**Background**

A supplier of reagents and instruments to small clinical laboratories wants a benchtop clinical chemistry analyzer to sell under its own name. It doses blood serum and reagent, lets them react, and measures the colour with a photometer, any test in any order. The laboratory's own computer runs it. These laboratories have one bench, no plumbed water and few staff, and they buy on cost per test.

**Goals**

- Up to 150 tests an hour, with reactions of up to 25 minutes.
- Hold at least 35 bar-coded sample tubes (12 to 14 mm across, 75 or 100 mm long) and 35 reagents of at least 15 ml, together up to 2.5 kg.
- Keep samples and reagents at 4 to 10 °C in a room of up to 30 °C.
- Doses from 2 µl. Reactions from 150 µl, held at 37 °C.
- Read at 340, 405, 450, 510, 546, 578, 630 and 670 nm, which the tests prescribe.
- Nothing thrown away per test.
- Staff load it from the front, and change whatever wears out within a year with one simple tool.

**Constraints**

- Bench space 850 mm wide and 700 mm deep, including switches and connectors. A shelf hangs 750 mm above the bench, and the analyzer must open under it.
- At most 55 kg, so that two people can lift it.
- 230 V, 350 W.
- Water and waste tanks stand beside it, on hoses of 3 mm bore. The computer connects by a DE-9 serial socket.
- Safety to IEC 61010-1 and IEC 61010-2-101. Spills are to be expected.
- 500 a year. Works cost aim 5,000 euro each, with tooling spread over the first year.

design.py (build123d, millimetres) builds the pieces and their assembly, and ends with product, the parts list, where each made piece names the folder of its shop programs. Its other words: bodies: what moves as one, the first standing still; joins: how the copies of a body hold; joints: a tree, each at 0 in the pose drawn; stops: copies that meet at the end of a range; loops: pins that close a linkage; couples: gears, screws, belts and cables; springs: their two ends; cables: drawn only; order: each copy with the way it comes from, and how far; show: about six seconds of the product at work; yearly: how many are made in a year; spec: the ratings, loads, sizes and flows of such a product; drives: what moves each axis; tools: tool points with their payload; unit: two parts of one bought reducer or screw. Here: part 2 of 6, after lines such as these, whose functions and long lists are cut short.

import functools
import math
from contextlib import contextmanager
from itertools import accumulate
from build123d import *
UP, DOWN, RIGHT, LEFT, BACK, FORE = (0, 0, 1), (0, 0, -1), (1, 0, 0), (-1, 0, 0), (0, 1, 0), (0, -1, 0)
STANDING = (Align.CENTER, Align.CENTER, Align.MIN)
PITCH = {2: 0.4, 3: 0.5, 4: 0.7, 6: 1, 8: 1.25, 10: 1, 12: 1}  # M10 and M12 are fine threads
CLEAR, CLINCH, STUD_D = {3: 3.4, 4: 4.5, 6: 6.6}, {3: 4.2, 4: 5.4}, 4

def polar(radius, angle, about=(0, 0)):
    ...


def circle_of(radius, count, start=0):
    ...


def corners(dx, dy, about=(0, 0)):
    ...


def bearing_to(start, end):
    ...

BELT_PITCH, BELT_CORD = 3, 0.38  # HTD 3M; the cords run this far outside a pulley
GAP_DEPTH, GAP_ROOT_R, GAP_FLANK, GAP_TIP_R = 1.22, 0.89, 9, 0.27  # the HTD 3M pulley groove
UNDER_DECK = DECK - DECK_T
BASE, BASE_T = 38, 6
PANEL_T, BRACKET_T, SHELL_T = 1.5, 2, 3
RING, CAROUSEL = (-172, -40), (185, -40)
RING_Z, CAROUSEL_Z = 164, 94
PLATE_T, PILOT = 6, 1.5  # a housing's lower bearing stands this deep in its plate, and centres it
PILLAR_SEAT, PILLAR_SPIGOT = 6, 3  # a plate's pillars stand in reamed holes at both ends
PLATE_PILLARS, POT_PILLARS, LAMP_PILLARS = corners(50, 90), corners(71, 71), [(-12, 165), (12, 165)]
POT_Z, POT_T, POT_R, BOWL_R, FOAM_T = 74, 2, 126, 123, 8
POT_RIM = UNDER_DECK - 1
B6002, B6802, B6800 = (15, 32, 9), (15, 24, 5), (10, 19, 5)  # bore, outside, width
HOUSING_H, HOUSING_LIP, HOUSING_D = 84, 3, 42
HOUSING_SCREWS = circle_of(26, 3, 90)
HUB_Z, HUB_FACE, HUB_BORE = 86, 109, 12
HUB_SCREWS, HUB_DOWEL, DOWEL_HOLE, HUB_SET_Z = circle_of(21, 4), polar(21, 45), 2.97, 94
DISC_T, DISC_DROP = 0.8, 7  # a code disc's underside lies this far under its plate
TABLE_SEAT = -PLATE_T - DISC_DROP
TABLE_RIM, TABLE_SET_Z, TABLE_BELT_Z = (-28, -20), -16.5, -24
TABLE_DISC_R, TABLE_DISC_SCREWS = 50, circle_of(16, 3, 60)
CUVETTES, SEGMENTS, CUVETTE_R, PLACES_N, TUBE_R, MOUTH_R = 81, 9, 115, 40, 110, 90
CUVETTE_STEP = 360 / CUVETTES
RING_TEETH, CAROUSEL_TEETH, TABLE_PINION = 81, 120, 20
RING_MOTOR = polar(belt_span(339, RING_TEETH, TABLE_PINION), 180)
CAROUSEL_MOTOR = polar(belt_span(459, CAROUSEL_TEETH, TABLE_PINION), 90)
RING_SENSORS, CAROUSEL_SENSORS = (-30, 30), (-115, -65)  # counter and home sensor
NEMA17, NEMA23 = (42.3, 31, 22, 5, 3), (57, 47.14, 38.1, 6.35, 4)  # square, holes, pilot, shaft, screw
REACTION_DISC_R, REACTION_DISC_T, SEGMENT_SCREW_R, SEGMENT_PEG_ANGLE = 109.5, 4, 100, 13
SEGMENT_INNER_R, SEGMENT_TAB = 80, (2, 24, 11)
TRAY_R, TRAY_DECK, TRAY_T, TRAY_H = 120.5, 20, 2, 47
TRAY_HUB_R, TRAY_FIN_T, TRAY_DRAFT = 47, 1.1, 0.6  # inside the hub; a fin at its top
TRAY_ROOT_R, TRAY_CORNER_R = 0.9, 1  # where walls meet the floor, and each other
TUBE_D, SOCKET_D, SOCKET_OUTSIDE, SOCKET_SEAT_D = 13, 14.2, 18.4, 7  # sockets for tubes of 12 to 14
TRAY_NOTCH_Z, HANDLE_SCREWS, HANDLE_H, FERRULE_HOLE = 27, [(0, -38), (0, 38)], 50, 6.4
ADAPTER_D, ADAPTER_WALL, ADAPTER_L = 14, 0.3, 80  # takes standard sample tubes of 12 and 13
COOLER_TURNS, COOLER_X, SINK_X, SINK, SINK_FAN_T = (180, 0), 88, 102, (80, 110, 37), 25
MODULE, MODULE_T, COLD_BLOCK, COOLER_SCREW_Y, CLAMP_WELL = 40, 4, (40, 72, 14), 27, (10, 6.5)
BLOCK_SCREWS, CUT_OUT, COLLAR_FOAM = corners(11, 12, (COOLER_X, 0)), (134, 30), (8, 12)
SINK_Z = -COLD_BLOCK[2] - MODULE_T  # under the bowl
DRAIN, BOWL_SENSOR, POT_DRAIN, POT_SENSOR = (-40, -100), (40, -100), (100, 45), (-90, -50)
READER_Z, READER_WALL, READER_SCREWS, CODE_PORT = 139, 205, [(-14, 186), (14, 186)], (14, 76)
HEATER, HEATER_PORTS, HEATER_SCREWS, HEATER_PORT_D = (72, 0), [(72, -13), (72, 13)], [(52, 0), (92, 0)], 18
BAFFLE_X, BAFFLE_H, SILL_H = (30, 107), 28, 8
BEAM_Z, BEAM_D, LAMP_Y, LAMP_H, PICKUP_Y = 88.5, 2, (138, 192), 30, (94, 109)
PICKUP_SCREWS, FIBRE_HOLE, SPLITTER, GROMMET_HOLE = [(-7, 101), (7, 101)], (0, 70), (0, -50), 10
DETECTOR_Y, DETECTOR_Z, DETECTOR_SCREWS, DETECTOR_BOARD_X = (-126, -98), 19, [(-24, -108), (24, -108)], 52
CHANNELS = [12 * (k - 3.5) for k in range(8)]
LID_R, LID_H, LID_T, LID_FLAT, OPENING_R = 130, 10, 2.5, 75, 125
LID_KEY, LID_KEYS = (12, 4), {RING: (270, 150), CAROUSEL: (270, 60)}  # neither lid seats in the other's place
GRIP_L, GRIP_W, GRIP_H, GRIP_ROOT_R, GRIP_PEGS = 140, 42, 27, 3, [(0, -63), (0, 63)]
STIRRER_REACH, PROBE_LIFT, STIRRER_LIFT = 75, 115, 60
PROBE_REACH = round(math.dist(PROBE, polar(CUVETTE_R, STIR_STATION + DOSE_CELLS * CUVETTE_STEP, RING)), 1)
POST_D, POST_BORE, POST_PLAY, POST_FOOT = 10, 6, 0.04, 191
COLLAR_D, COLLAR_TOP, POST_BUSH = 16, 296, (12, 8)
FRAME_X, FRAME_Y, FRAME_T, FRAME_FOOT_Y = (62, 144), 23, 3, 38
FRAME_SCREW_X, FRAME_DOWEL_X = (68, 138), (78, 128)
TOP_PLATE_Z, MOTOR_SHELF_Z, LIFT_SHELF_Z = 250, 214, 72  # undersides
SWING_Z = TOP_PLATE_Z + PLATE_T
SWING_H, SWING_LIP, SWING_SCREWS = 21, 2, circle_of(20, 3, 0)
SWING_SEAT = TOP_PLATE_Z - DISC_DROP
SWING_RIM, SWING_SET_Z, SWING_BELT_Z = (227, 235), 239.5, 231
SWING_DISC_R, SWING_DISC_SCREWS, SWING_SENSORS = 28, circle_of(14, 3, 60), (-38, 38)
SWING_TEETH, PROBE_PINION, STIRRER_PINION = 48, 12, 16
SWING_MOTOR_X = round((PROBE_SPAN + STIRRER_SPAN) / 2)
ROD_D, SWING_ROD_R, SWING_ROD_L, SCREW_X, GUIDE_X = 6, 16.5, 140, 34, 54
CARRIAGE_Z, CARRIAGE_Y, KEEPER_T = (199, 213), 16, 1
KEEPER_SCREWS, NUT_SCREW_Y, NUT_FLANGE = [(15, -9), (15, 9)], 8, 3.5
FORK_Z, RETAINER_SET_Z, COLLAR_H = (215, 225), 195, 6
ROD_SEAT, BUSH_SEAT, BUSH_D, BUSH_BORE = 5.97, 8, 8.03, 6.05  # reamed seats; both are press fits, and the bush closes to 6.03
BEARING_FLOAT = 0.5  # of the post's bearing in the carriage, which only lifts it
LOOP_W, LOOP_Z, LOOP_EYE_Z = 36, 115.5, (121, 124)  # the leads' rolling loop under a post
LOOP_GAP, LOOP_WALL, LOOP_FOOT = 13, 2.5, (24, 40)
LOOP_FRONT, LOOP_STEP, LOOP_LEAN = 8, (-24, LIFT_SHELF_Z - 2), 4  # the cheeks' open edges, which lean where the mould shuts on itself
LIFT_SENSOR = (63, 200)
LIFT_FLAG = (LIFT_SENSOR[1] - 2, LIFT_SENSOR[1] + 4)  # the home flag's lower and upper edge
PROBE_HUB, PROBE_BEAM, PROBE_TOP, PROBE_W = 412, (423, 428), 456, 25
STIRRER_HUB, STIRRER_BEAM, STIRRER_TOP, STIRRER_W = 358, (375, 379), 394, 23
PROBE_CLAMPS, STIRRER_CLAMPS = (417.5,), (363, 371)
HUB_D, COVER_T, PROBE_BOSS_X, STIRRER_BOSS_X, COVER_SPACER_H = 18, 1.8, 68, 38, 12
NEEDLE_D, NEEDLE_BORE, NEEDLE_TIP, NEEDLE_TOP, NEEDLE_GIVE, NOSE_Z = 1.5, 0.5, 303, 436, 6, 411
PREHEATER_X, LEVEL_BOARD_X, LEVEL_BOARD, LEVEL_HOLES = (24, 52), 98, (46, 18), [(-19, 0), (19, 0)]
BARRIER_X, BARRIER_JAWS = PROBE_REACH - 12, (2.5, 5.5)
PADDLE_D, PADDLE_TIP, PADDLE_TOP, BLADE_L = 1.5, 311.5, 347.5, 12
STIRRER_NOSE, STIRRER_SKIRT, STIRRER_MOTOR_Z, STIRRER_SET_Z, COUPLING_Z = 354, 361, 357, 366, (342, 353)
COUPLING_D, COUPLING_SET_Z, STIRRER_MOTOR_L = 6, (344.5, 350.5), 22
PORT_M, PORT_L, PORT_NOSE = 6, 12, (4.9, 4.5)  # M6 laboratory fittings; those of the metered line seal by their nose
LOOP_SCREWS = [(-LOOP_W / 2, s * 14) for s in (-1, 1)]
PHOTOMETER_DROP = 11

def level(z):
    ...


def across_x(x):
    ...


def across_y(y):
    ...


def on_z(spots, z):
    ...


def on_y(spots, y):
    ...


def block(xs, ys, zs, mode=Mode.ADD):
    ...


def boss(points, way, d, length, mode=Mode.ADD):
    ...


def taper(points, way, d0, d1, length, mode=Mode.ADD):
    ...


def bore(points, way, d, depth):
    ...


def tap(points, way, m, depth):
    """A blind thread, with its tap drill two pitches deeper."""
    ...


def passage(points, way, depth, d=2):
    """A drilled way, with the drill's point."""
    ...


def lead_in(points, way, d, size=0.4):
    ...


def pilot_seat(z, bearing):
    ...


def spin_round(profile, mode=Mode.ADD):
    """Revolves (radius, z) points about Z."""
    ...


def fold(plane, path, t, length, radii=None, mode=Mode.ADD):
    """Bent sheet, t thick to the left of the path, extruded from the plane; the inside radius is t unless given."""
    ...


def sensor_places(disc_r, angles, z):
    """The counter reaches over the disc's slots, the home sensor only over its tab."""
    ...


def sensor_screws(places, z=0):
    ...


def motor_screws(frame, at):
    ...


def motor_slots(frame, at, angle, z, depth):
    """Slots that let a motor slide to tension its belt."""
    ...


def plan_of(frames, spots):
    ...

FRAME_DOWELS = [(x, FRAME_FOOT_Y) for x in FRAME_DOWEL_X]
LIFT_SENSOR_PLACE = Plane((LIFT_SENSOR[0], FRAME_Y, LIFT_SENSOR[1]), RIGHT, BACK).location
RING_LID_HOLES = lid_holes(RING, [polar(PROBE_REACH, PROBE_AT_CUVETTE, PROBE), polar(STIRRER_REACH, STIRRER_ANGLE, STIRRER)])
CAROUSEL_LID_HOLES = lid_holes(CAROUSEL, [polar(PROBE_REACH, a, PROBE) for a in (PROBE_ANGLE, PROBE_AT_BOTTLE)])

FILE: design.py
def lid(holes, keys):
    spigot, under = OPENING_R - 0.4, LID_H - LID_T
    with BuildPart() as cover:
        with BuildSketch(Plane.XZ):
            with BuildLine():
                crown = Line((0, LID_H), (LID_FLAT, LID_H))
                TangentArc((LID_FLAT, LID_H), (LID_R - 0.05, 2.5), tangent=crown % 1)
                Polyline((LID_R - 0.05, 2.5), (LID_R, 0), (spigot, 0), (spigot - 0.1, -3), (spigot - 1.9, -3), (spigot - 2.1, 1.9))
                TangentArc((LID_FLAT, under), (spigot - 2.1, 1.9), tangent=crown % 1)
                Polyline((LID_FLAT, under), (0, under), (0, LID_H))
            make_face()
        revolve(axis=Axis.Z)
        with BuildSketch():
            with Locations(*[Rot(0, 0, key) * Pos(OPENING_R + 0.5, 0) for key in keys]):
                Rectangle(3.8, LID_KEY[0])
        extrude(amount=-LID_KEY[1], taper=2)
        taper(on_z(holes, 0), UP, 9, 8.6, LID_H, Mode.SUBTRACT)
        bore(on_z(GRIP_PEGS, LID_H), DOWN, 3.2, LID_T)
    return cover.part


def make_ring_lid():
    return lid(RING_LID_HOLES, LID_KEYS[RING])


def make_carousel_lid():
    return lid(CAROUSEL_LID_HOLES, LID_KEYS[CAROUSEL])


def grip_arch(drop):
    """The side view of all that lies under the grip's top, lowered by drop."""
    half, rise = GRIP_L / 2 - 8, GRIP_H - LID_T
    radius = (half**2 + rise**2) / (2 * rise)
    with BuildSketch() as arch:
        with Locations((0, GRIP_H - radius)):
            Circle(radius - drop)
        with Locations((0, LID_T - drop - 50)):
            Rectangle(300, 100)
    return arch.sketch


def make_lid_grip():
    with BuildPart() as grip:
        with BuildSketch(across_x(-GRIP_W / 2)) as side:
            add(grip_arch(0))
            fillet(side.vertices().sort_by_distance((0, 0, 0))[:2], GRIP_ROOT_R)  # where the arch leaves its feet
            add(grip_arch(LID_T), mode=Mode.SUBTRACT)
            with Locations((0, GRIP_H / 2)):
                Rectangle(GRIP_L, GRIP_H + 2, mode=Mode.INTERSECT)
        extrude(amount=GRIP_W)
        with BuildSketch():
            Rectangle(GRIP_W, GRIP_L)
        extrude(amount=GRIP_H + 1, taper=1, mode=Mode.INTERSECT)
        taper(on_z(GRIP_PEGS, 0), DOWN, 3, 2.9, LID_T)
    return grip.part


# ---------------------------------------------------------------- turntables
def tube_profile(bore_d, outside, z0, z1, edge=0.3):
    r, big = bore_d / 2, outside / 2
    return [(r, z0), (big - edge, z0), (big, z0 + edge), (big, z1 - edge), (big - edge, z1), (r, z1)]


def housing_profile(bearing, body, flange, flange_t, height, lip, mouth):
    seat = bearing[1] / 2
    outside = [(seat + 0.5, 0), (flange / 2, 0), (flange / 2, flange_t), (body / 2, flange_t), (body / 2, height - 0.5), (body / 2 - 0.5, height)]
    return outside + [(mouth / 2, height), (mouth / 2, height - lip), (seat, height - lip), (seat, 0.5)]


def pillar_profile(d, length):
    return [(0, 0), (d / 2 - 0.4, 0), (d / 2, 0.4), (d / 2, length - 0.4), (d / 2 - 0.4, length), (0, length)]


def piloted_profile(d, length):
    r = PILLAR_SEAT / 2 - 0.01
    end = [(0, -PILLAR_SPIGOT), (r - 0.3, -PILLAR_SPIGOT), (r, 0.3 - PILLAR_SPIGOT), (r, 0), (d / 2 - 0.4, 0), (d / 2, 0.4)]
    return end + [(x, length - z) for x, z in end[::-1]]


def pulley_profile(tip_d, rim, seat_d, seat, hub_d, top):
    """A toothed rim, the seat of the code disc over it, and a hub that reaches the lower bearing."""
    outside = [(8, rim[0]), (tip_d / 2, rim[0]), (tip_d / 2, rim[1]), (seat_d / 2, rim[1]), (seat_d / 2, seat), (hub_d / 2, seat)]
    return outside + [(hub_d / 2, top), (7.8, top), (7.5, top - 0.3), (7.5, rim[0] + 0.5)]


def tip_diameter(teeth):
    """A timing pulley's outside diameter: the pitch circle less the belt's cord depth."""
    return round(teeth * BELT_PITCH / math.pi - 2 * BELT_CORD, 2)


def tooth_gap(teeth):
    """One groove on +X, from land to land: a round root, two leaning flanks and two rounded tips."""
    tip, lean = tip_diameter(teeth) / 2, math.radians(GAP_FLANK)
    along, out = Vector(math.cos(lean), math.sin(lean)), Vector(-math.sin(lean), math.cos(lean))
    foot = Vector(tip - GAP_DEPTH + GAP_ROOT_R, 0) + out * GAP_ROOT_R
    beside = foot + out * GAP_TIP_R
    rise = math.sqrt((tip - GAP_TIP_R) ** 2 - beside.dot(out) ** 2) - beside.dot(along)
    half = [foot, foot + along * rise, (beside + along * rise).normalized() * tip]
    other = [Vector(p.X, -p.Y) for p in half]
    with BuildLine(mode=Mode.PRIVATE) as gap:
        ThreePointArc(other[0], (tip - GAP_DEPTH, 0), half[0])
        for start, knee, land in (half, other):
            flank = Line(start, knee)
            TangentArc(knee, land, tangent=flank % 1)
    return gap.edges(), half[2]


def toothed_rim(teeth, z, hole):
    """The first tooth is on +X."""
    (gap, end), step = tooth_gap(teeth), 360 / teeth
    land = Edge.make_three_point_arc(end, polar(end.length, step / 2), Vector(end.X, -end.Y).rotate(Axis.Z, step))
    with BuildSketch(level(z)) as rim:
        make_face([Rot(0, 0, step * (k + 0.5)) * edge for k in range(teeth) for edge in (*gap, land)])
        Circle(hole / 2, mode=Mode.SUBTRACT)
    return rim.sketch


def add_teeth(teeth, rim, hole):
    extrude(toothed_rim(teeth, rim[0], hole), rim[1] - rim[0], dir=UP)


TABLE_HOUSING = housing_profile(B6002, HOUSING_D, 62, 6, HOUSING_H, HOUSING_LIP, 24)
TABLE_SHOULDER = HOUSING_H - HOUSING_LIP
TABLE_SPACER = tube_profile(27, B6002[1] - 0.1, B6002[2] - PILOT, TABLE_SHOULDER - B6002[2])
SPINDLE = [(0, TABLE_RIM[0]), (7, TABLE_RIM[0]), (7.5, TABLE_RIM[0] + 0.5), (7.5, TABLE_SHOULDER), (10, TABLE_SHOULDER), (10, HUB_Z)]
SPINDLE += [(5.99, HUB_Z), (5.99, HUB_FACE + 1.5), (5.5, HUB_FACE + 2), (0, HUB_FACE + 2)]
SPINDLE_FLATS = [(6.5, TABLE_SET_Z - 4.5, TABLE_SET_Z + 4.5), (5, HUB_SET_Z - 4.5, HUB_SET_Z + 4.5)]
HUB = [(6.5, HUB_Z), (14, HUB_Z), (14, HUB_FACE - 6), (28, HUB_FACE - 6), (28, HUB_FACE), (9.97, HUB_FACE), (9.97, HUB_FACE + 3.5)]
HUB += [(9.5, HUB_FACE + 4), (HUB_BORE / 2, HUB_FACE + 4), (HUB_BORE / 2, HUB_Z + 0.5)]
SHORT_PILLAR = piloted_profile(12, CAROUSEL_Z - PLATE_T - BASE)
TALL_PILLAR = piloted_profile(12, RING_Z - PLATE_T - BASE)
INSULATING_PILLAR = pillar_profile(14, POT_Z)
LAMP_PILLAR = pillar_profile(20, POT_Z)  # leads the lamp's heat into the plate


def table_pulley_profile(tip_d):
    return pulley_profile(tip_d, TABLE_RIM, 44, TABLE_SEAT, 20, -PILOT)


def make_spindle_housing():
    with BuildPart() as housing:
        spin_round(TABLE_HOUSING)
        bore(on_z(HOUSING_SCREWS, 0), UP, CLEAR[4], 6)
    return housing.part


def make_spindle_spacer():
    with BuildPart() as spacer:
        spin_round(TABLE_SPACER)
    return spacer.part


def make_spindle():
    with BuildPart() as spindle:
        spin_round(SPINDLE)
        for x, z0, z1 in SPINDLE_FLATS:
            block((x, 9), (-9, 9), (z0, z1), Mode.SUBTRACT)
    return spindle.part


def make_table_hub():
    with BuildPart() as hub:
        spin_round(HUB)
        bore(on_z(HUB_SCREWS, HUB_FACE), DOWN, 4, 6)
        bore(on_z([HUB_DOWEL], HUB_FACE), DOWN, DOWEL_HOLE, 6)
        bore([(14, 0, HUB_SET_Z)], LEFT, 4, 9)
    return hub.part


def table_pulley(teeth):
    with BuildPart() as pulley:
        spin_round(table_pulley_profile(50))
        add_teeth(teeth, TABLE_RIM, 40)
        tap(on_z(TABLE_DISC_SCREWS, TABLE_SEAT), DOWN, 3, 7)
        bore([(22, 0, TABLE_SET_Z)], LEFT, 4, 16)
        if teeth == CAROUSEL_TEETH:
            bore(on_z(circle_of(38, 6, 30), TABLE_RIM[1]), DOWN, 22, 8)
    return pulley.part


def make_ring_pulley():
    return table_pulley(RING_TEETH)


def make_carousel_pulley():
    return table_pulley(CAROUSEL_TEETH)


def code_disc(radius, slots, slot_w, hub_d, screws, home):
    with BuildPart() as disc:
        with BuildSketch():
            Circle(radius)
            with Locations(Rot(0, 0, home) * Pos(radius, 0)):
                Rectangle(7, 5)
            with PolarLocations(radius - 2.6, slots, 180 / slots):
                Rectangle(3, slot_w, mode=Mode.SUBTRACT)
            Circle(hub_d / 2 + 0.1, mode=Mode.SUBTRACT)
            with Locations(*screws):
                Circle(CLEAR[3] / 2, mode=Mode.SUBTRACT)
        extrude(amount=DISC_T)
    return disc.part


def make_ring_code_disc():
    return code_disc(TABLE_DISC_R, CUVETTES, 1.6, 20, TABLE_DISC_SCREWS, 0)


def make_carousel_code_disc():
    return code_disc(TABLE_DISC_R, PLACES_N, 3, 20, TABLE_DISC_SCREWS, 0)


def pillar(profile):
    with BuildPart() as post:
        spin_round(profile)
        tap([(0, 0, profile[0][1])], UP, 4, 12)
        tap([(0, 0, profile[-1][1])], DOWN, 4, 12)
    return post.part


def make_short_pillar():
    return pillar(SHORT_PILLAR)


def make_tall_pillar():
    return pillar(TALL_PILLAR)


def make_insulating_pillar():
    return pillar(INSULATING_PILLAR)


def make_lamp_pillar():
    return pillar(LAMP_PILLAR)


def table_plate(outline, frame, motor, sensors, through, tapped=()):
    with BuildPart() as plate:
        with BuildSketch(level(-PLATE_T)) as plan:
            Polygon(*outline, align=None)
            fillet(plan.vertices(), 6)
        extrude(amount=PLATE_T)
        bore([(0, 0, 0)], DOWN, 28, PLATE_T)
        pilot_seat(0, B6002)
        motor_slots(frame, motor, bearing_to((0, 0), motor), -PLATE_T, PLATE_T)
        bore(on_z([*HOUSING_SCREWS, *tapped], 0), DOWN, 4, PLATE_T)
        bore(sensor_screws(sensor_places(TABLE_DISC_R, sensors, 0)), DOWN, 3, PLATE_T)
        bore(on_z(POT_PILLARS + through, 0), DOWN, CLEAR[4], PLATE_T)
        bore(on_z(PLATE_PILLARS, 0), DOWN, PILLAR_SEAT, PLATE_T)
    return plate.part


def make_ring_plate():
    outline = [(-82, -118), (82, -118), (82, 102), (24, 102), (24, 178), (-24, 178), (-24, 102), (-82, 102), (-82, 30), (-118, 30), (-118, -30), (-82, -30)]
    return table_plate(outline, NEMA17, RING_MOTOR, RING_SENSORS, LAMP_PILLARS + DETECTOR_SCREWS + [SPLITTER])


def make_carousel_plate():
    half = [(82, -102), (82, -54), (44, -44), (44, 44), (82, 54), (82, 102), (36, 110), (36, 196)]
    return table_plate(half + [(-x, y) for x, y in half[::-1]], NEMA23, CAROUSEL_MOTOR, CAROUSEL_SENSORS, [], READER_SCREWS)


POT_CORNER, FOAM_WRAP, BOWL_PORT, POT_PORT, BOWL_HOLE = 6, 359.5, (22, 80), (10, 10), HOUSING_D + 5
FOAM_PROUD = 2  # a jacket stands above its pot, and presses on the deck
BOWL_H, POT_H = POT_RIM - CAROUSEL_Z - POT_Z, POT_RIM - RING_Z - POT_Z
COOLERS = [Rot(0, 0, turn) for turn in COOLER_TURNS]
COOLER_SCREWS = [(COOLER_X, s * COOLER_SCREW_Y) for s in (-1, 1)]


def spun_pot(radius, height):
    with BuildSketch(Plane.XZ) as half:
        for r, z, mode in ((radius + POT_T, 0, Mode.ADD), (radius, POT_T, Mode.SUBTRACT)):
            with Locations((0, z + height)):
                RectangleRounded(2 * r, 2 * height, POT_CORNER + r - radius, mode=mode)
        with Locations((BOWL_HOLE / 2, 0)):
            Rectangle(radius, height, align=(Align.MIN, Align.MIN), mode=Mode.INTERSECT)
    revolve(half.sketch, Axis.Z)
    bore(on_z(POT_PILLARS, 0), UP, CLEAR[4], POT_T)


def code_port(play=0):
    """It shows the reader 80 of a tube's length."""
    with BuildSketch(across_y(BOWL_R + POT_T - play)) as port:
        with Locations((0, READER_Z - POT_Z)):
            SlotOverall(CODE_PORT[1] - play, CODE_PORT[0] - play, rotation=90)
    return port.sketch


def make_cold_bowl():
    with BuildPart() as bowl:
        spun_pot(BOWL_R, BOWL_H)
        bore(on_z(plan_of(COOLERS, BLOCK_SCREWS) + [BOWL_SENSOR], 0), UP, CLEAR[4], POT_T)
        bore(on_z([DRAIN], 0), UP, CLEAR[PORT_M], POT_T)
        extrude(code_port(), 2 * POT_T, both=True, mode=Mode.SUBTRACT)
    return bowl.part


def make_reaction_pot():
    with BuildPart() as pot:
        spun_pot(POT_R, POT_H)
        bore(on_z(HEATER_PORTS, 0), UP, HEATER_PORT_D, POT_T)
        bore(on_z(HEATER_SCREWS + PICKUP_SCREWS, 0), UP, CLEAR[3], POT_T)
        bore(on_z([FIBRE_HOLE], 0), UP, GROMMET_HOLE, POT_T)
        bore(on_z([POT_SENSOR], 0), UP, CLEAR[4], POT_T)
        bore(on_z([POT_DRAIN], 0), UP, CLEAR[PORT_M], POT_T)
        bore([(0, POT_R + 5, BEAM_Z - POT_Z)], FORE, BEAM_D, 8)  # the first stop of the light beam
    return pot.part


def make_air_guide():
    """Sends the warm air once round the pot, and its sills keep spills out of the heater."""
    x, top = HEATER[0], POT_T + BAFFLE_H
    with BuildPart() as guide:
        with BuildSketch(level(POT_T)):
            with Locations(HEATER):
                SlotCenterToCenter(math.dist(*HEATER_PORTS), HEATER_PORT_D + 5, rotation=90)
            with Locations((sum(BAFFLE_X) / 2, 0)):
                Rectangle(BAFFLE_X[1] - BAFFLE_X[0], 2.5)
            with Locations(*HEATER_SCREWS):
                Circle(4)
        extrude(amount=BAFFLE_H)
        bore(on_z(HEATER_PORTS, POT_T), UP, HEATER_PORT_D, BAFFLE_H - 2)
        for _, y in HEATER_PORTS:
            block((x - 7.5, x + 7.5), (y, 2 * y), (POT_T + SILL_H, top - 2), Mode.SUBTRACT)
        bore(on_z(HEATER_SCREWS, POT_T), UP, CLEAR[3], BAFFLE_H)
    return guide.part


def floor_foam(radius, holes, windows):
    with BuildPart() as foam:
        with BuildSketch(level(-FOAM_T)):
            Circle(radius + POT_T + FOAM_T)
            for d, spots in [(15, POT_PILLARS), (BOWL_HOLE + 3, [(0, 0)]), *holes]:
                with Locations(*spots):
                    Circle(d / 2, mode=Mode.SUBTRACT)
            for size, at in windows:
                with Locations(at):
                    RectangleRounded(*size, 2, mode=Mode.SUBTRACT)
        extrude(amount=FOAM_T)
    return foam.part


def make_bowl_floor_foam():
    return floor_foam(BOWL_R, [(14, [DRAIN, BOWL_SENSOR])], [((COLD_BLOCK[0] + 2, COLD_BLOCK[1] + 2), polar(COOLER_X, turn)) for turn in COOLER_TURNS])


def make_pot_floor_foam():
    return floor_foam(POT_R, [(14, [POT_DRAIN, POT_SENSOR, FIBRE_HOLE])], [((54, 54), HEATER), ((24, 10), (0, PICKUP_SCREWS[0][1]))])


def wall_foam(radius, height, port_z, port):
    """A strip wrapped round the pot, with its seam at the front and a port at the rear."""
    inner = radius + POT_T + 0.1
    arc = math.degrees(port[0] / (inner + FOAM_T / 2))
    with BuildPart() as foam:
        with BuildSketch(Plane.YZ):
            with Locations((-inner, 0)):
                Rectangle(FOAM_T, height + FOAM_PROUD, align=(Align.MAX, Align.MIN))
        revolve(axis=Axis.Z, revolution_arc=FOAM_WRAP)
        with BuildSketch(Plane.YZ.rotated((0, 0, -arc / 2))):
            with Locations((inner, port_z)):
                Rectangle(4 * FOAM_T, port[1])
        revolve(axis=Axis.Z, revolution_arc=arc, mode=Mode.SUBTRACT)
    return foam.part


def make_bowl_wall_foam():
    return wall_foam(BOWL_R, BOWL_H, READER_Z - POT_Z, BOWL_PORT)


def make_pot_wall_foam():
    return wall_foam(POT_R, POT_H, BEAM_Z - POT_Z, POT_PORT)


def make_cold_block():
    """The module is clamped between it and the sink; the bowl's floor is only screwed down on it."""
    with BuildPart() as spacer:
        with Locations((COOLER_X, 0, -COLD_BLOCK[2])):
            Box(*COLD_BLOCK, align=STANDING)
        bore(on_z(COOLER_SCREWS, 0), DOWN, CLEAR[4], COLD_BLOCK[2])
        bore(on_z(COOLER_SCREWS, 0), DOWN, *CLAMP_WELL)
        tap(on_z(BLOCK_SCREWS, 0), DOWN, 4, 10.3)
    return spacer.part


def make_cooler_collar():
    """Closed-cell foam, squeezed between sink and jacket, keeps damp air off the module; its lead passes the slit."""
    (width, length, _), (wall, t) = COLD_BLOCK, COLLAR_FOAM
    with BuildPart() as collar:
        with BuildSketch(level(SINK_Z)):
            with Locations((COOLER_X, 0)):
                Rectangle(width + 2 * wall, length + 2 * wall)
                Rectangle(width, length, mode=Mode.SUBTRACT)
                Rectangle(width, 3, align=(Align.MIN, Align.CENTER), mode=Mode.SUBTRACT)
        extrude(amount=t)
    return collar.part


def make_reader_bracket():
    back = READER_WALL + BRACKET_T
    with BuildPart() as bracket:
        fold(across_x(-22), [(READER_SCREWS[0][1] - 8, 0), (back, 0), (back, READER_Z + 18)], BRACKET_T, 44)
        bore(on_z(READER_SCREWS, 0), UP, CLEAR[4], BRACKET_T)
        with BuildSketch(across_y(back)):
            with Locations((-14, READER_Z), (14, READER_Z)):
                SlotCenterToCenter(6, CLEAR[3], rotation=90)
        extrude(amount=BRACKET_T, mode=Mode.SUBTRACT)
    return bracket.part


TRAY_LEAN = (TRAY_H - TRAY_T) * math.tan(math.radians(TRAY_DRAFT))  # of a wall, from its foot to its top
TRAY_HALF_STEP = 180 / PLACES_N
SOCKET_PAIR = [polar(TUBE_R, s * TRAY_HALF_STEP) for s in (-1, 1)]


def tray_pocket():
    """The room of one bottle, between two fins, the hub and two sockets."""
    apex = (TRAY_FIN_T / 2 / math.sin(math.radians(TRAY_HALF_STEP)), 0)
    with BuildPart() as pocket:
        with BuildSketch(level(TRAY_H)) as plan:
            Polygon(apex, *[polar(TUBE_R - apex[0], s * TRAY_HALF_STEP, apex) for s in (-1, 1)], align=None)
            Circle(TRAY_HUB_R + TRAY_T - TRAY_LEAN, mode=Mode.SUBTRACT)
            with Locations(*SOCKET_PAIR):
                Circle(SOCKET_OUTSIDE / 2 - TRAY_LEAN, mode=Mode.SUBTRACT)
            fillet(plan.vertices(), TRAY_CORNER_R + TRAY_LEAN)
        extrude(amount=TRAY_T - TRAY_H, taper=TRAY_DRAFT)
        fillet(pocket.edges().group_by(Axis.Z)[0], TRAY_ROOT_R)
    return pocket.part


def tray_flute():
    """The room outside two neighbouring sockets, from slit to slit."""
    with BuildPart() as flute:
        with BuildSketch(level(TRAY_H)) as plan:
            Polygon(*SOCKET_PAIR[::-1], *[polar(TRAY_R + 5, s * TRAY_HALF_STEP) for s in (-1, 1)], align=None)
            with Locations(*SOCKET_PAIR):
                Circle(SOCKET_OUTSIDE / 2 - TRAY_LEAN, mode=Mode.SUBTRACT)
            fillet(plan.vertices().sort_by(Axis.X)[0], TRAY_CORNER_R + TRAY_LEAN)
        extrude(amount=TRAY_T - TRAY_H, taper=TRAY_DRAFT)
        fillet(flute.edges().group_by(Axis.Z)[0].filter_by(GeomType.CIRCLE), TRAY_ROOT_R)
    return flute.part


def tray_socket():
    """The room of one tube, with the hole in its floor and the slit for its bar code."""
    t, h = TRAY_T, TRAY_H
    with BuildPart() as socket:
        taper([(TUBE_R, 0, t)], UP, SOCKET_D, SOCKET_D + 0.8, h - t)
        fillet(socket.edges().group_by(Axis.Z)[0], TRAY_ROOT_R)
        with BuildSketch(across_x(TUBE_R)) as slit:
            Polygon((-2.1, t), (2.1, t), (2.5, h), (-2.5, h), align=None)
            fillet(slit.vertices().group_by(Axis.Y)[0], TRAY_ROOT_R)
        extrude(amount=11)
        taper([(TUBE_R, 0, 0)], UP, SOCKET_SEAT_D - 0.1, SOCKET_SEAT_D, t)
    return socket.part


def make_tray():
    """Forty tube sockets, slit for the bar codes, and forty bottle pockets, whose codes show in notches between the tubes.

    A tube centres itself in the hole of its socket's floor. All mouths stand level with the deck, where fingers reach them:
    a 75 tube stands on a riser, which the floor's fillet centres, and a short cup hangs by its rim in an empty tube.
    A tube of 12, or one of 13 on a riser, stands in an adapter.
    """
    t, h, step, hub = TRAY_T, TRAY_H, 360 / PLACES_N, TRAY_HUB_R
    rooms = (tray_socket(), 0), (tray_pocket(), TRAY_HALF_STEP), (tray_flute(), TRAY_HALF_STEP)
    with BuildPart() as tray:
        taper([(0, 0, 0)], UP, 2 * TRAY_R, 2 * TRAY_R - 2, h)
        with BuildSketch(Plane.XZ) as hollow:
            Polygon((0, 0), (0, -t), (hub + 5, -t), (hub + 5, 0), (hub, 0), (hub - 0.6, TRAY_DECK), (10.1, TRAY_DECK), (10.1, TRAY_DECK + t),
                    (hub - 0.6, TRAY_DECK + t), (hub - 0.2, h), (0, h), align=None)
            fillet(hollow.vertices().filter_by_position(Axis.X, hub - 0.7, hub - 0.5), TRAY_ROOT_R)
            fillet(hollow.vertices().sort_by_distance((hub, 0, 0))[0], TRAY_ROOT_R + t)
        revolve(axis=Axis.Z, mode=Mode.SUBTRACT)
        for room, start in rooms:
            with PolarLocations(0, PLACES_N, start):
                add(room, mode=Mode.SUBTRACT)
        with BuildSketch(across_x(TUBE_R - 10)) as notch:
            Polygon((-2.3, TRAY_NOTCH_Z), (2.3, TRAY_NOTCH_Z), (2.5, h), (-2.5, h), align=None)
            fillet(notch.vertices().group_by(Axis.Y)[0], TRAY_ROOT_R)
        extrude([Rot(0, 0, step * (k + 0.5)) * notch.sketch.face() for k in range(PLACES_N)], 20, mode=Mode.SUBTRACT)
        bore(on_z(HUB_SCREWS[::2], TRAY_DECK), UP, FERRULE_HOLE, t)
        bore(on_z(HANDLE_SCREWS, TRAY_DECK), UP, CLEAR[4], t)
        bore(on_z([HUB_DOWEL], TRAY_DECK), UP, 3.2, t)
    return tray.part


def make_tube_adapter():
    """A clear sleeve that stands in a socket, round the riser, and keeps a short or thin tube upright under the needle."""
    with BuildPart() as adapter:
        boss(ORIGIN, UP, ADAPTER_D, ADAPTER_L)
        bore(ORIGIN, UP, ADAPTER_D - 2 * ADAPTER_WALL, ADAPTER_L)
    return adapter.part


BOTTLE_H, BOTTLE_NECK, BOTTLE_NECK_H, BOTTLE_WALL = 70, 10, 12, 0.8
BOTTLE_TIP, BOTTLE_BACK = (50, 2.7), (100.5, 6.7)


@functools.cache
def bottle_body(inset, neck=BOTTLE_NECK_H):
    """A wedge for 20 ml with air above it, drawn as it stands in the tray; one 18 taller takes 30 ml, and clears the lid too."""
    (x0, y0), (x1, y1) = BOTTLE_TIP, BOTTLE_BACK
    with BuildPart() as body:
        with BuildSketch(level(inset)) as plan:
            Polygon((x0 + inset, inset - y0), (x1 - inset, inset - y1), (x1 - inset, y1 - inset), (x0 + inset, y0 - inset), align=None)
            fillet(plan.vertices(), 2.4 - inset)
        extrude(amount=BOTTLE_H - 2 * inset)
        fillet(body.edges().filter_by(Plane.XY), 2 - inset)
        boss([(MOUTH_R, 0, BOTTLE_H - 5)], UP, BOTTLE_NECK - 2 * inset, neck + 5)
    return body.part


def make_reagent_bottle():
    with BuildPart() as bottle:
        add(bottle_body(0))
        add(bottle_body(BOTTLE_WALL), mode=Mode.SUBTRACT)
    return bottle.part


def make_reaction_disc():
    step = 360 / SEGMENTS
    with BuildPart() as disc:
        Cylinder(REACTION_DISC_R, REACTION_DISC_T, align=STANDING)
        for d, spots in (
            (20, [(0, 0)]),
            (10, circle_of(40, 18) + circle_of(55, 18) + circle_of(70, 18)),  # for air; a thumb screw doesn't fall through
            (CLEAR[4], HUB_SCREWS),
            (3, circle_of(SEGMENT_SCREW_R, SEGMENTS)),
            (3.2, [HUB_DOWEL] + [polar(SEGMENT_SCREW_R, step * k + s * SEGMENT_PEG_ANGLE) for k in range(SEGMENTS) for s in (-1, 1)]),
        ):
            bore(on_z(spots, 0), UP, d, REACTION_DISC_T)
    return disc.part


SEGMENT_T, CUVETTE_DEPTH = 2, 27
CELL, CELL_DRAFT, CELL_CORNER_R, SEGMENT_ROOT_R = (5, 5.6), 0.55, 1, 0.75  # at its floor: a light path of 5


def segment_plan(inner, outer, end):
    """Nine flat-faced cells side by side; the ends stand back from the neighbours."""
    step, count = CUVETTE_STEP, CUVETTES // SEGMENTS
    angles = [step * (k - count / 2) for k in range(count + 1)]
    angles[0], angles[-1] = angles[0] + end, angles[-1] - end
    facing = [step * (min(k, count - 1) - (count - 1) / 2) for k in range(count + 1)]
    rims = [[polar(r / math.cos(math.radians(a - f)), a) for a, f in zip(angles, facing)] for r in (outer, inner)]
    return rims[0] + rims[1][::-1]


def cuvette_cell():
    """Its corners are round, and rinse clean; the windows stay flat over a width of 3.6."""
    depth = CUVETTE_DEPTH + SEGMENT_T
    lean = depth * math.tan(math.radians(CELL_DRAFT))
    with BuildPart() as cell:
        with BuildSketch(level(SEGMENT_T)):
            RectangleRounded(*(size + 2 * lean for size in CELL), CELL_CORNER_R + lean)
        extrude(amount=-depth, taper=CELL_DRAFT)
        fillet(cell.edges().group_by(Axis.Z)[0], SEGMENT_ROOT_R)
    return cell.part


def make_cuvette_segment():
    """Of a grade that passes 340 nm. 150 microlitres stand 5.5 deep, and the light passes from 1.5 to 3.5.

    It is held by its tab, and its long flange keeps it standing on the disc without the screw.
    """
    count, cell = CUVETTES // SEGMENTS, cuvette_cell()
    with BuildPart() as segment:
        for z, half, end in ((0, 4.2, 0.06), (-CUVETTE_DEPTH - 1.5, 3.9, 0.21)):
            with BuildSketch(level(z)):
                Polygon(*segment_plan(CUVETTE_R - half, CUVETTE_R + half, end), align=None)
        loft()
        with BuildSketch():
            Polygon(*segment_plan(SEGMENT_INNER_R, CUVETTE_R + 4.2, 0.06), align=None)
        extrude(amount=SEGMENT_T)
        root = segment.edges().filter_by_position(Axis.Z, -0.1, 0.1)
        fillet(root.filter_by(lambda edge: abs(edge.center().length - (CUVETTE_R - 4.2)) < 0.1), SEGMENT_ROOT_R)
        with BuildSketch(level(SEGMENT_T)):
            with Locations((SEGMENT_INNER_R + 3, 0)):
                Rectangle(*SEGMENT_TAB[:2])
        extrude(amount=SEGMENT_TAB[2], taper=1)
        fillet(segment.faces().filter_by(Plane.XY).sort_by(Axis.Z)[-2].inner_wires()[0].edges(), SEGMENT_T / 2)
        with PolarLocations(CUVETTE_R, count, -CUVETTE_STEP * (count // 2), CUVETTE_STEP * count):
            add(cell, mode=Mode.SUBTRACT)
        taper([(*polar(SEGMENT_SCREW_R, s * SEGMENT_PEG_ANGLE), 0) for s in (-1, 1)], DOWN, 3.05, 2.85, 6)
        bore([(SEGMENT_SCREW_R, 0, 0)], UP, CLEAR[3], SEGMENT_T)
    return segment.part


GROOVE = 5


def make_lamp_house():
    (y0, y1), top = LAMP_Y, POT_Z + LAMP_H
    with BuildPart() as house:
        block((-19, 19), LAMP_Y, (POT_Z, top))
        for y in (y0 + 6, y0 + 15, y1 - 15, y1 - 6):  # cooling grooves
            block((-19, 19), (y - GROOVE / 2, y + GROOVE / 2), (top - GROOVE, top), Mode.SUBTRACT)
        bore(on_z(LAMP_PILLARS, top), DOWN, CLEAR[4], LAMP_H)
        bore([(0, y1, BEAM_Z)], FORE, 16, 34)
        bore([(0, y0, BEAM_Z)], BACK, 10, y1 - y0)
        tap([(x, y1, BEAM_Z) for x, _ in LAMP_PILLARS], FORE, 3, 8)
    return house.part


PICKUP_W, PICKUP_H, FERRULE_D, FERRULE_L, FERRULE_Y = 22, 20, 4, 17, PICKUP_Y[1] - 2


def make_fibre_pickup():
    floor = POT_Z + POT_T
    with BuildPart() as pickup:
        block((-PICKUP_W / 2, PICKUP_W / 2), PICKUP_Y, (floor, floor + PICKUP_H))
        passage([(0, PICKUP_Y[0], BEAM_Z)], BACK, FERRULE_Y - PICKUP_Y[0], FERRULE_D + 0.05)
        bore([(0, PICKUP_Y[0], BEAM_Z)], BACK, BEAM_D, PICKUP_Y[1] - PICKUP_Y[0])  # the second stop
        bore([(0, PICKUP_SCREWS[0][1], floor + PICKUP_H)], DOWN, 3, floor + PICKUP_H - BEAM_Z)
        tap(on_z(PICKUP_SCREWS, floor), UP, 3, 7)
    return pickup.part


FILTER_DEPTH, DETECTOR_HALF, DETECTOR_H, FILTER_FACE = 15, 70, 60, DETECTOR_Y[0] + 8
BOARD_Z = DETECTOR_Z + PHOTOMETER_DROP
DETECTOR_POCKETS = [((126, 52), BOARD_Z, FILTER_FACE), ((100, 29), BOARD_Z + 11.5, DETECTOR_Y[1] - POT_T)]  # size, middle, floor
DETECTOR_LID_SCREWS, DETECTOR_LEAD = corners(DETECTOR_HALF - 3.5, 20, (0, BOARD_Z)), (0, BOARD_Z + 17)

def make_detector_block():
    """With its lid it shuts diodes and amplifiers off from light and from the drives' noise."""
    y0, y1 = DETECTOR_Y
    with BuildPart() as detector:
        block((-DETECTOR_HALF, DETECTOR_HALF), DETECTOR_Y, (0, DETECTOR_H))
        for size, z, floor in DETECTOR_POCKETS:
            with BuildSketch(across_y(floor)):
                with Locations((0, z)):
                    RectangleRounded(*size, 4.5)
            extrude(amount=floor - y0, mode=Mode.SUBTRACT)
        bore([(x, FILTER_FACE, DETECTOR_Z) for x in CHANNELS], BACK, 8.2, FILTER_DEPTH)
        bore([(x, y1, DETECTOR_Z) for x in CHANNELS], FORE, 2.2, 6)
        bore(on_y([DETECTOR_LEAD], y1), FORE, GROMMET_HOLE, POT_T)
        tap([(s * DETECTOR_BOARD_X, FILTER_FACE, DETECTOR_Z) for s in (-1, 1)], BACK, 3, 8)
        tap(on_y(DETECTOR_LID_SCREWS, y0), BACK, 3, 6)
        tap(on_z(DETECTOR_SCREWS, 0), UP, 4, 7.2)
    return detector.part


def make_detector_lid():
    with BuildPart() as cover:
        block((-DETECTOR_HALF, DETECTOR_HALF), (DETECTOR_Y[0] - PANEL_T, DETECTOR_Y[0]), (0, DETECTOR_H))
        bore(on_y(DETECTOR_LID_SCREWS, DETECTOR_Y[0]), FORE, CLEAR[3], PANEL_T)
    return cover.part


SWING_HOUSING = housing_profile(B6802, 32, 47, 4, SWING_H, SWING_LIP, 20)
SWING_SHOULDER = SWING_Z + SWING_H - SWING_LIP
SWING_SPACER = tube_profile(21, B6802[1] - 0.1, B6802[2] - PILOT, SWING_H - SWING_LIP - B6802[2])
BUSH_R, SLEEVE_BORE, POST_BUSH_Z = POST_BUSH[0] / 2, POST_D + 0.4, (SWING_RIM[0], COLLAR_TOP - POST_BUSH[1])
SLEEVE = [(BUSH_R + 0.3, SWING_RIM[0]), (7, SWING_RIM[0]), (7.5, SWING_RIM[0] + 0.5), (7.5, SWING_SHOULDER), (8.7, SWING_SHOULDER), (8.7, UNDER_DECK - 2)]
SLEEVE += [(COLLAR_D / 2, UNDER_DECK - 2), (COLLAR_D / 2, COLLAR_TOP - 3), (COLLAR_D / 2 - 1.2, COLLAR_TOP), (BUSH_R + 0.3, COLLAR_TOP), (BUSH_R, COLLAR_TOP - 0.3)]
SLEEVE += [(BUSH_R, POST_BUSH_Z[1]), (SLEEVE_BORE / 2, POST_BUSH_Z[1]), (SLEEVE_BORE / 2, SWING_RIM[0] + POST_BUSH[1])]
SLEEVE += [(BUSH_R, SWING_RIM[0] + POST_BUSH[1]), (BUSH_R, SWING_RIM[0] + 0.3)]
SLEEVE_FLAT = (6.9, SWING_SET_Z - 3.5, SWING_SET_Z + 3.5)
SWING_SET_ANGLE = 120
RETAINER = [(5.3, POST_FOOT), (9, POST_FOOT), (9, CARRIAGE_Z[0] - 0.5), (6.3, CARRIAGE_Z[0] - 0.5), (6.3, CARRIAGE_Z[1] - B6800[2])]
RETAINER += [(5.3, CARRIAGE_Z[1] - B6800[2]), (5.02, CARRIAGE_Z[1] - B6800[2] - 0.3), (5.02, POST_FOOT + 0.3)]
POST_FLAT, POST_SEAT = 4.5, CARRIAGE_Z[1]
SHELF_SCREWS = [(x, z + PLATE_T / 2) for x in FRAME_SCREW_X for z in (TOP_PLATE_Z, MOTOR_SHELF_Z, LIFT_SHELF_Z)]
LIFT_ROD_L = MOTOR_SHELF_Z + PLATE_T - LIFT_SHELF_Z


def make_side_plate():
    (x0, x1), top = FRAME_X, SWING_Z + 2
    sensor = sensor_screws([LIFT_SENSOR_PLACE])
    with BuildPart() as plate:
        fold(across_x(x0), [(FRAME_Y, top), (FRAME_Y, BASE), (FRAME_FOOT_Y + 7, BASE)], FRAME_T, x1 - x0)
        with BuildSketch(across_y(FRAME_Y + FRAME_T)):
            with Locations(((x0 + x1) / 2, 130)):
                RectangleRounded(40, 76, 8)
        extrude(amount=FRAME_T, mode=Mode.SUBTRACT)
        bore(on_y(SHELF_SCREWS, FRAME_Y), BACK, CLEAR[3], FRAME_T)
        bore(sensor, BACK, 3, FRAME_T)
        bore([(x, FRAME_FOOT_Y, BASE) for x in FRAME_SCREW_X], UP, CLEAR[4], FRAME_T)
        bore(on_z(FRAME_DOWELS, BASE), UP, 3.1, FRAME_T)
    return plate.part


def shelf_threads(underside):
    for s in (-1, 1):
        tap([(x, s * FRAME_Y, z) for x, z in SHELF_SCREWS if z == underside + PLATE_T / 2], (0, -s, 0), 3, 6)


def make_top_plate():
    with BuildPart() as plate:
        with BuildSketch(level(TOP_PLATE_Z)) as plan:
            outline = [(-25, -12), (-12, -25), (4, -25), (20, -36), (32, -36), (50, -FRAME_Y), (FRAME_X[1], -FRAME_Y)]
            outline += [(FRAME_X[1], FRAME_Y), (54, FRAME_Y), (35, 39), (22, 39), (4, 25), (-12, 25), (-25, 12)]
            Polygon(*outline, align=None)
            fillet(plan.vertices().filter_by_position(Axis.X, -30, 60), 6)
        extrude(amount=PLATE_T)
        bore([(0, 0, SWING_Z)], DOWN, 21, PLATE_T)
        pilot_seat(SWING_Z, B6802)
        bore([(SWING_MOTOR_X, 0, SWING_Z)], DOWN, 21, PLATE_T)
        bore(on_z(motor_screws(NEMA17, (SWING_MOTOR_X, 0)), SWING_Z), DOWN, 8, PLATE_T)  # for the key, when the belt is tensioned
        bore(on_z(SWING_SCREWS, SWING_Z) + sensor_screws(sensor_places(SWING_DISC_R, SWING_SENSORS, SWING_Z)), DOWN, 3, PLATE_T)
        shelf_threads(TOP_PLATE_Z)
    return plate.part


def make_motor_shelf():
    """Its lug holds the lift rod below the belt, and is the carriage's upper stop."""
    x0, x1 = FRAME_X
    with BuildPart() as shelf:
        with BuildSketch(level(MOTOR_SHELF_Z)):
            half = [(GUIDE_X - 7, 5), (x0, FRAME_Y), (x1, FRAME_Y)]
            Polygon(*[(x, -y) for x, y in half], *half[::-1], align=None)
        extrude(amount=PLATE_T)
        bore([(GUIDE_X, 0, MOTOR_SHELF_Z)], UP, ROD_D + 0.1, PLATE_T)
        motor_slots(NEMA17, (SWING_MOTOR_X, 0), 0, MOTOR_SHELF_Z, PLATE_T)
        shelf_threads(MOTOR_SHELF_Z)
    return shelf.part


def lead_motor_seat(x, top, depth):
    bore([(x, 0, top)], DOWN, NEMA17[2] + 0.4, depth)
    bore(on_z(motor_screws(NEMA17, (x, 0)), top), DOWN, CLEAR[3], depth)


def make_lift_shelf():
    top = LIFT_SHELF_Z + PLATE_T
    with BuildPart() as shelf:
        block((12, FRAME_X[1]), (-FRAME_Y, FRAME_Y), (LIFT_SHELF_Z, top))
        lead_motor_seat(SCREW_X, top, PLATE_T)
        bore([(GUIDE_X, 0, top)], DOWN, ROD_SEAT, PLATE_T)
        lead_in([(GUIDE_X, 0, top)], DOWN, ROD_SEAT)
        bore([(sum(FRAME_X) / 2, 0, top)], DOWN, 21, PLATE_T)
        shelf_threads(LIFT_SHELF_Z)
    return shelf.part


def make_swing_housing():
    with BuildPart() as housing:
        spin_round(SWING_HOUSING)
        bore(on_z(SWING_SCREWS, 0), UP, CLEAR[3], 4)
    return housing.part


def make_swing_spacer():
    with BuildPart() as spacer:
        spin_round(SWING_SPACER)
    return spacer.part


def make_swing_sleeve():
    with BuildPart() as sleeve:
        spin_round(SLEEVE)
        block((SLEEVE_FLAT[0], 9), (-9, 9), SLEEVE_FLAT[1:], Mode.SUBTRACT)
    return sleeve.part


def swing_pulley_profile(tip_d):
    return pulley_profile(tip_d, SWING_RIM, 42, SWING_SEAT, 17.4, SWING_Z - PILOT)


def make_swing_pulley():
    with BuildPart() as pulley:
        spin_round(swing_pulley_profile(42.2))
        add_teeth(SWING_TEETH, SWING_RIM, 30)
        bore([(SWING_ROD_R, 0, SWING_SEAT)], DOWN, ROD_SEAT, SWING_SEAT - SWING_RIM[0])
        tap(on_z(SWING_DISC_SCREWS, SWING_SEAT), DOWN, 3, 7)
        bore([(*polar(21, SWING_SET_ANGLE), SWING_SET_Z)], (*polar(-1, SWING_SET_ANGLE), 0), 4, 15)
    return pulley.part


def make_swing_code_disc():
    return code_disc(SWING_DISC_R, 48, 1.4, 17.4, SWING_DISC_SCREWS, 270)


def nut_seat(x, top, depth):
    bore([(x, 0, top)], DOWN, 10.5, depth)
    bore([(x, s * NUT_SCREW_Y, top) for s in (-1, 1)], DOWN, CLEAR[3], depth)


BEARING_POCKET = (B6800[1] + 2 * BEARING_FLOAT, B6800[2] + 0.05)


def make_carriage():
    z0, z1 = CARRIAGE_Z
    with BuildPart() as carriage:
        with BuildSketch(level(z0)):
            with Locations((24, 0)):
                SlotOverall(73, 25)
            with Locations(((GUIDE_X + 7) / 2, 0)):
                Rectangle(GUIDE_X + 7, 25)
        extrude(amount=z1 - z0)
        bore([(0, 0, z1)], DOWN, *BEARING_POCKET)
        bore([(0, 0, z1)], DOWN, 15, z1 - z0)
        nut_seat(SCREW_X, z1, z1 - z0)
        bore([(GUIDE_X, 0, z1)], DOWN, BUSH_SEAT, z1 - z0)
        lead_in([(GUIDE_X, 0, z1)], DOWN, BUSH_SEAT)
        tap(on_z(KEEPER_SCREWS, z1), DOWN, 3, 7)
    return carriage.part


def make_keeper():
    """Holds the carriage's bearing in, and carries the home flag."""
    z, flag = CARRIAGE_Z[1], CARRIAGE_Y + KEEPER_T
    with BuildPart() as keeper:
        with BuildSketch(level(z)):
            Circle(12.5)
            with Locations(((GUIDE_X + 7) / 2, 0)):
                Rectangle(GUIDE_X + 7, 25)
        extrude(amount=KEEPER_T)
        fold(across_x(40), [(flag, LIFT_FLAG[0]), (flag, z + KEEPER_T), (10, z + KEEPER_T)], KEEPER_T, GUIDE_X + 7 - 40)
        block((GUIDE_X, LIFT_SENSOR[0] + 5), (CARRIAGE_Y, flag), LIFT_FLAG)
        bore([(0, 0, z)], UP, 16, KEEPER_T)
        bore([(SCREW_X, 0, z)], UP, 10.5, KEEPER_T)  # the sprung nut stands through it
        bore([(GUIDE_X, 0, z)], UP, 7, KEEPER_T)
        bore(on_z(KEEPER_SCREWS + [(SCREW_X, s * NUT_SCREW_Y) for s in (-1, 1)], z), UP, CLEAR[3], KEEPER_T)
    return keeper.part


def make_fork():
    z0, z1 = FORK_Z
    with BuildPart() as fork:
        with BuildSketch(level(z0)):
            Circle(9.5)
            Polygon(polar(9.5, -75), (SWING_ROD_R + 4.5, -6), (SWING_ROD_R + 4.5, 6), polar(9.5, 75), align=None)
            with Locations((SWING_ROD_R + 4, 0)):
                SlotCenterToCenter(9, ROD_D + 0.03, mode=Mode.SUBTRACT)
        extrude(amount=z1 - z0)
        boss([(0, 0, z0)], DOWN, 12.6, z0 - CARRIAGE_Z[1])
        bore([(0, 0, z1)], DOWN, POST_D, z1 - CARRIAGE_Z[1])
        bore([(-9.5, 0, (z0 + z1) / 2)], RIGHT, 4, 6)
    return fork.part


def make_post_retainer():
    with BuildPart() as retainer:
        spin_round(RETAINER)
        bore([(-9, 0, RETAINER_SET_Z)], RIGHT, 3, 5)
    return retainer.part


def loop_channel(wall, top):
    """The room between the guide's cheeks, or their outside; it narrows upward by its draft, and ends at the cheeks' edges."""
    back, (step, low), lean = -2 * LOOP_W, LOOP_STEP, math.tan(math.radians(LOOP_LEAN))
    with BuildPart() as channel:
        with BuildSketch(level(BASE)):
            with Locations((-LOOP_W - LOOP_GAP / 2 - wall, 0)):
                Rectangle(2 * LOOP_W, LOOP_GAP + 2 * wall, align=(Align.MIN, Align.CENTER))
        extrude(amount=top - BASE, taper=1)
        fillet(channel.edges().filter_by_position(Axis.Z, BASE + 1, top + 1).filter_by_position(Axis.X, back, LOOP_FRONT), LOOP_WALL / 2 + wall)
        with BuildSketch(across_y(0)) as side:
            edge = [(LOOP_FRONT, BASE), (LOOP_FRONT - (low - BASE) * lean, low), LOOP_STEP, (step - (top - low) * lean, top)]
            Polygon((back, BASE), *edge, (back, top), align=None)
            fillet(side.vertices().filter_by_position(Axis.Y, BASE + 1, top - 1), 6)
        extrude(amount=LOOP_GAP, both=True, mode=Mode.INTERSECT)
    return channel.part


def make_loop_guide():
    """Between its cheeks the leads from the post roll in a loop of constant radius, away from lead screw and carriage."""
    eye, top = LOOP_EYE_Z
    with BuildPart() as guide:
        add(loop_channel(LOOP_WALL, top))
        with BuildSketch(level(BASE)):
            with Locations((-LOOP_W / 2, 0)):
                RectangleRounded(*LOOP_FOOT, 4)
        extrude(amount=FOOT_T)
        fillet(guide.edges().filter_by(Axis.X).filter_by_position(Axis.Z, BASE + FOOT_T - 0.1, BASE + FOOT_T + 0.1).filter_by_position(Axis.Y, -LOOP_GAP, LOOP_GAP), LOOP_WALL / 2)
        add(loop_channel(0, eye), mode=Mode.SUBTRACT)
        bore([(-LOOP_W, 0, eye)], UP, POST_BORE, top - eye)
        bore(on_z(LOOP_SCREWS, BASE), UP, CLEAR[4], FOOT_T)
    return guide.part


def post_flats(hub, top, side):
    """The side and the span of the flats for retainer, fork and beam."""
    return [(side, POST_FOOT + 1, POST_FOOT + 8), (side, FORK_Z[0] + 1, FORK_Z[1] - 1), (-1, hub + 1.5, top - 1)]


PROBE_FLATS, STIRRER_FLATS = post_flats(PROBE_HUB, PROBE_BEAM[0], -1), post_flats(STIRRER_HUB, STIRRER_BEAM[0], 1)


def arm_post(top, flats):
    with BuildPart() as post:
        boss([(0, 0, POST_FOOT)], UP, POST_D, POST_SEAT - POST_FOOT)
        boss([(0, 0, POST_SEAT)], UP, POST_D - POST_PLAY, top - POST_SEAT)
        bore([(0, 0, top)], DOWN, POST_BORE, top - POST_FOOT)
        for side, *zs in flats:
            block((side * POST_D, side * POST_FLAT), (-6, 6), zs, Mode.SUBTRACT)
    return post.part


def make_probe_post():
    return arm_post(PROBE_BEAM[0], PROBE_FLATS)


def make_stirrer_post():
    return arm_post(STIRRER_BEAM[0], STIRRER_FLATS)


# ---------------------------------------------------------------- arm heads; x runs from the post to the tip
def beam_with_hub(reach, width, hub, beam, clamps, boss_x):
    with BuildSketch(level(beam[0])) as plan:
        with Locations((reach / 2, 0)):
            SlotCenterToCenter(reach, width)
    extrude(plan.sketch, beam[1] - beam[0])
    boss([(0, 0, beam[0])], DOWN, HUB_D, beam[0] - hub)
    bore([(0, 0, hub)], UP, POST_D, beam[0] - hub)
    lead_in([(0, 0, hub)], UP, POST_D)
    bore([(0, 0, beam[1])], DOWN, POST_BORE, beam[1] - beam[0])
    bore([(-HUB_D / 2, 0, z) for z in clamps], RIGHT, 3, 5)
    bore([(boss_x, 0, beam[0])], UP, 3.2, beam[1] - beam[0])


# The nose screws into the beam by hand, and traps the needle's collar under the sprung holder, which insulates it.
NOSE_M, NOSE_SEAT, NOSE_TOP, NOSE_BORE, NOSE_RELIEF = 12, NOSE_Z + 5, NOSE_Z + 11, 8.2, (10.6, 1.5)
SPRING_WIRE, SPRING_D, SPRING_FITTED, SPRING_FREE = 0.5, 8, 11, 15
HOLDER_FOOT, HOLDER_TOP, HOLDER_STEM, HOLDER_STOP, HOLDER_BORE = NOSE_Z + 2, PROBE_BEAM[1] + 3, 4.5, 6.6, NEEDLE_D - 0.05
SPRING_Z = HOLDER_FOOT + 2
SPRING_ROOF = SPRING_Z + SPRING_FITTED
NEEDLE_COLLAR = tube_profile(NEEDLE_D + 0.05, 3.4, HOLDER_FOOT, HOLDER_FOOT + 2, 0.1)
NOSE = [(0.9, NOSE_Z), (5, NOSE_Z), (7, NOSE_Z + 2), (7, NOSE_SEAT), (NOSE_M / 2, NOSE_SEAT), (NOSE_M / 2, NOSE_TOP - 0.6), (NOSE_M / 2 - 0.6, NOSE_TOP)]
NOSE += [(NOSE_BORE / 2, NOSE_TOP), (NOSE_BORE / 2, HOLDER_FOOT), (0.9, HOLDER_FOOT)]
HOLDER = [(1.75, HOLDER_FOOT), (NOSE_BORE / 2 - 0.05, HOLDER_FOOT), (NOSE_BORE / 2 - 0.05, SPRING_Z), (HOLDER_STOP / 2, SPRING_Z), (HOLDER_STOP / 2, SPRING_ROOF - NEEDLE_GIVE)]
HOLDER += [(HOLDER_STEM / 2, SPRING_ROOF - NEEDLE_GIVE), (HOLDER_STEM / 2, HOLDER_TOP - 0.3), (HOLDER_STEM / 2 - 0.3, HOLDER_TOP)]
HOLDER += [(HOLDER_BORE / 2, HOLDER_TOP), (HOLDER_BORE / 2, NEEDLE_COLLAR[-1][1]), (1.75, NEEDLE_COLLAR[-1][1])]
COUPLING = tube_profile(PADDLE_D + 0.05, COUPLING_D, *COUPLING_Z)


def make_probe_beam():
    z0, z1 = PROBE_BEAM
    with BuildPart() as beam:
        beam_with_hub(PROBE_REACH, 20, PROBE_HUB, PROBE_BEAM, PROBE_CLAMPS, PROBE_BOSS_X)
        boss([(PROBE_REACH, 0, z0)], DOWN, 15, z0 - NOSE_SEAT)
        tap([(PROBE_REACH, 0, NOSE_SEAT)], UP, NOSE_M, SPRING_ROOF - NOSE_SEAT - 2 * PITCH[NOSE_M])
        bore([(PROBE_REACH, 0, z1)], DOWN, HOLDER_STEM + 0.1, z1 - NOSE_SEAT)
        bore([(x, 0, z0) for x in PREHEATER_X], UP, CLEAR[3], z1 - z0)
        bore([(x, 0, z0) for x in (BARRIER_X, *(LEVEL_BOARD_X + x for x, _ in LEVEL_HOLES))], UP, 3, z1 - z0)
    return beam.part


def make_stirrer_beam():
    z0, z1 = STIRRER_BEAM
    with BuildPart() as beam:
        beam_with_hub(STIRRER_REACH, HUB_D, STIRRER_HUB, STIRRER_BEAM, STIRRER_CLAMPS, STIRRER_BOSS_X)
        boss([(STIRRER_REACH, 0, z0)], DOWN, HUB_D, z0 - STIRRER_NOSE)
        bore([(STIRRER_REACH, 0, z1)], DOWN, 12.1, z1 - STIRRER_MOTOR_Z)
        bore([(STIRRER_REACH, 0, z1)], DOWN, 6.5, z1 - STIRRER_NOSE)
        bore([(STIRRER_REACH + HUB_D / 2, 0, STIRRER_SET_Z)], LEFT, 3, 4)
    return beam.part


def cover_body(reach, width, rim, top, fall, edge, inset):
    """An arm cover's outer shape, or the room inside it; the top falls toward the tip."""
    below, draft = 16, 1.5
    with BuildPart() as body:
        with BuildSketch(level(rim - below)):
            with Locations((reach / 2, 0)):
                SlotCenterToCenter(reach, width - 2 * inset + 2 * below * math.tan(math.radians(draft)))
        extrude(amount=top - rim + below + 2, taper=draft)
        split(bisect_by=Plane((0, 0, top - inset), z_dir=(fall, 0, reach)), keep=Keep.BOTTOM)
        fillet(body.faces().sort_by(Axis.Z)[-1].edges(), edge - inset)
    return body.part


PROBE_COVER = (PROBE_REACH, PROBE_W, PROBE_BEAM[0], PROBE_TOP, 4, 6)
STIRRER_COVER = (STIRRER_REACH, STIRRER_W, STIRRER_BEAM[0], STIRRER_TOP, 2, 4)
PROBE_COVER_RIM = [(-30, PROBE_BEAM[0]), (PROBE_REACH + 30, PROBE_BEAM[0])]
STIRRER_COVER_RIM = [(-30, STIRRER_BEAM[0]), (STIRRER_REACH - 13, STIRRER_BEAM[0]), (STIRRER_REACH - 9, STIRRER_SKIRT), (STIRRER_REACH + 30, STIRRER_SKIRT)]


def under_rim(rim, depth=60):
    with BuildPart() as below:
        with BuildSketch(across_y(40)):
            Polygon(*rim, (rim[-1][0], rim[-1][1] - depth), (rim[0][0], rim[-1][1] - depth), align=None)
        extrude(amount=80)
    return below.part
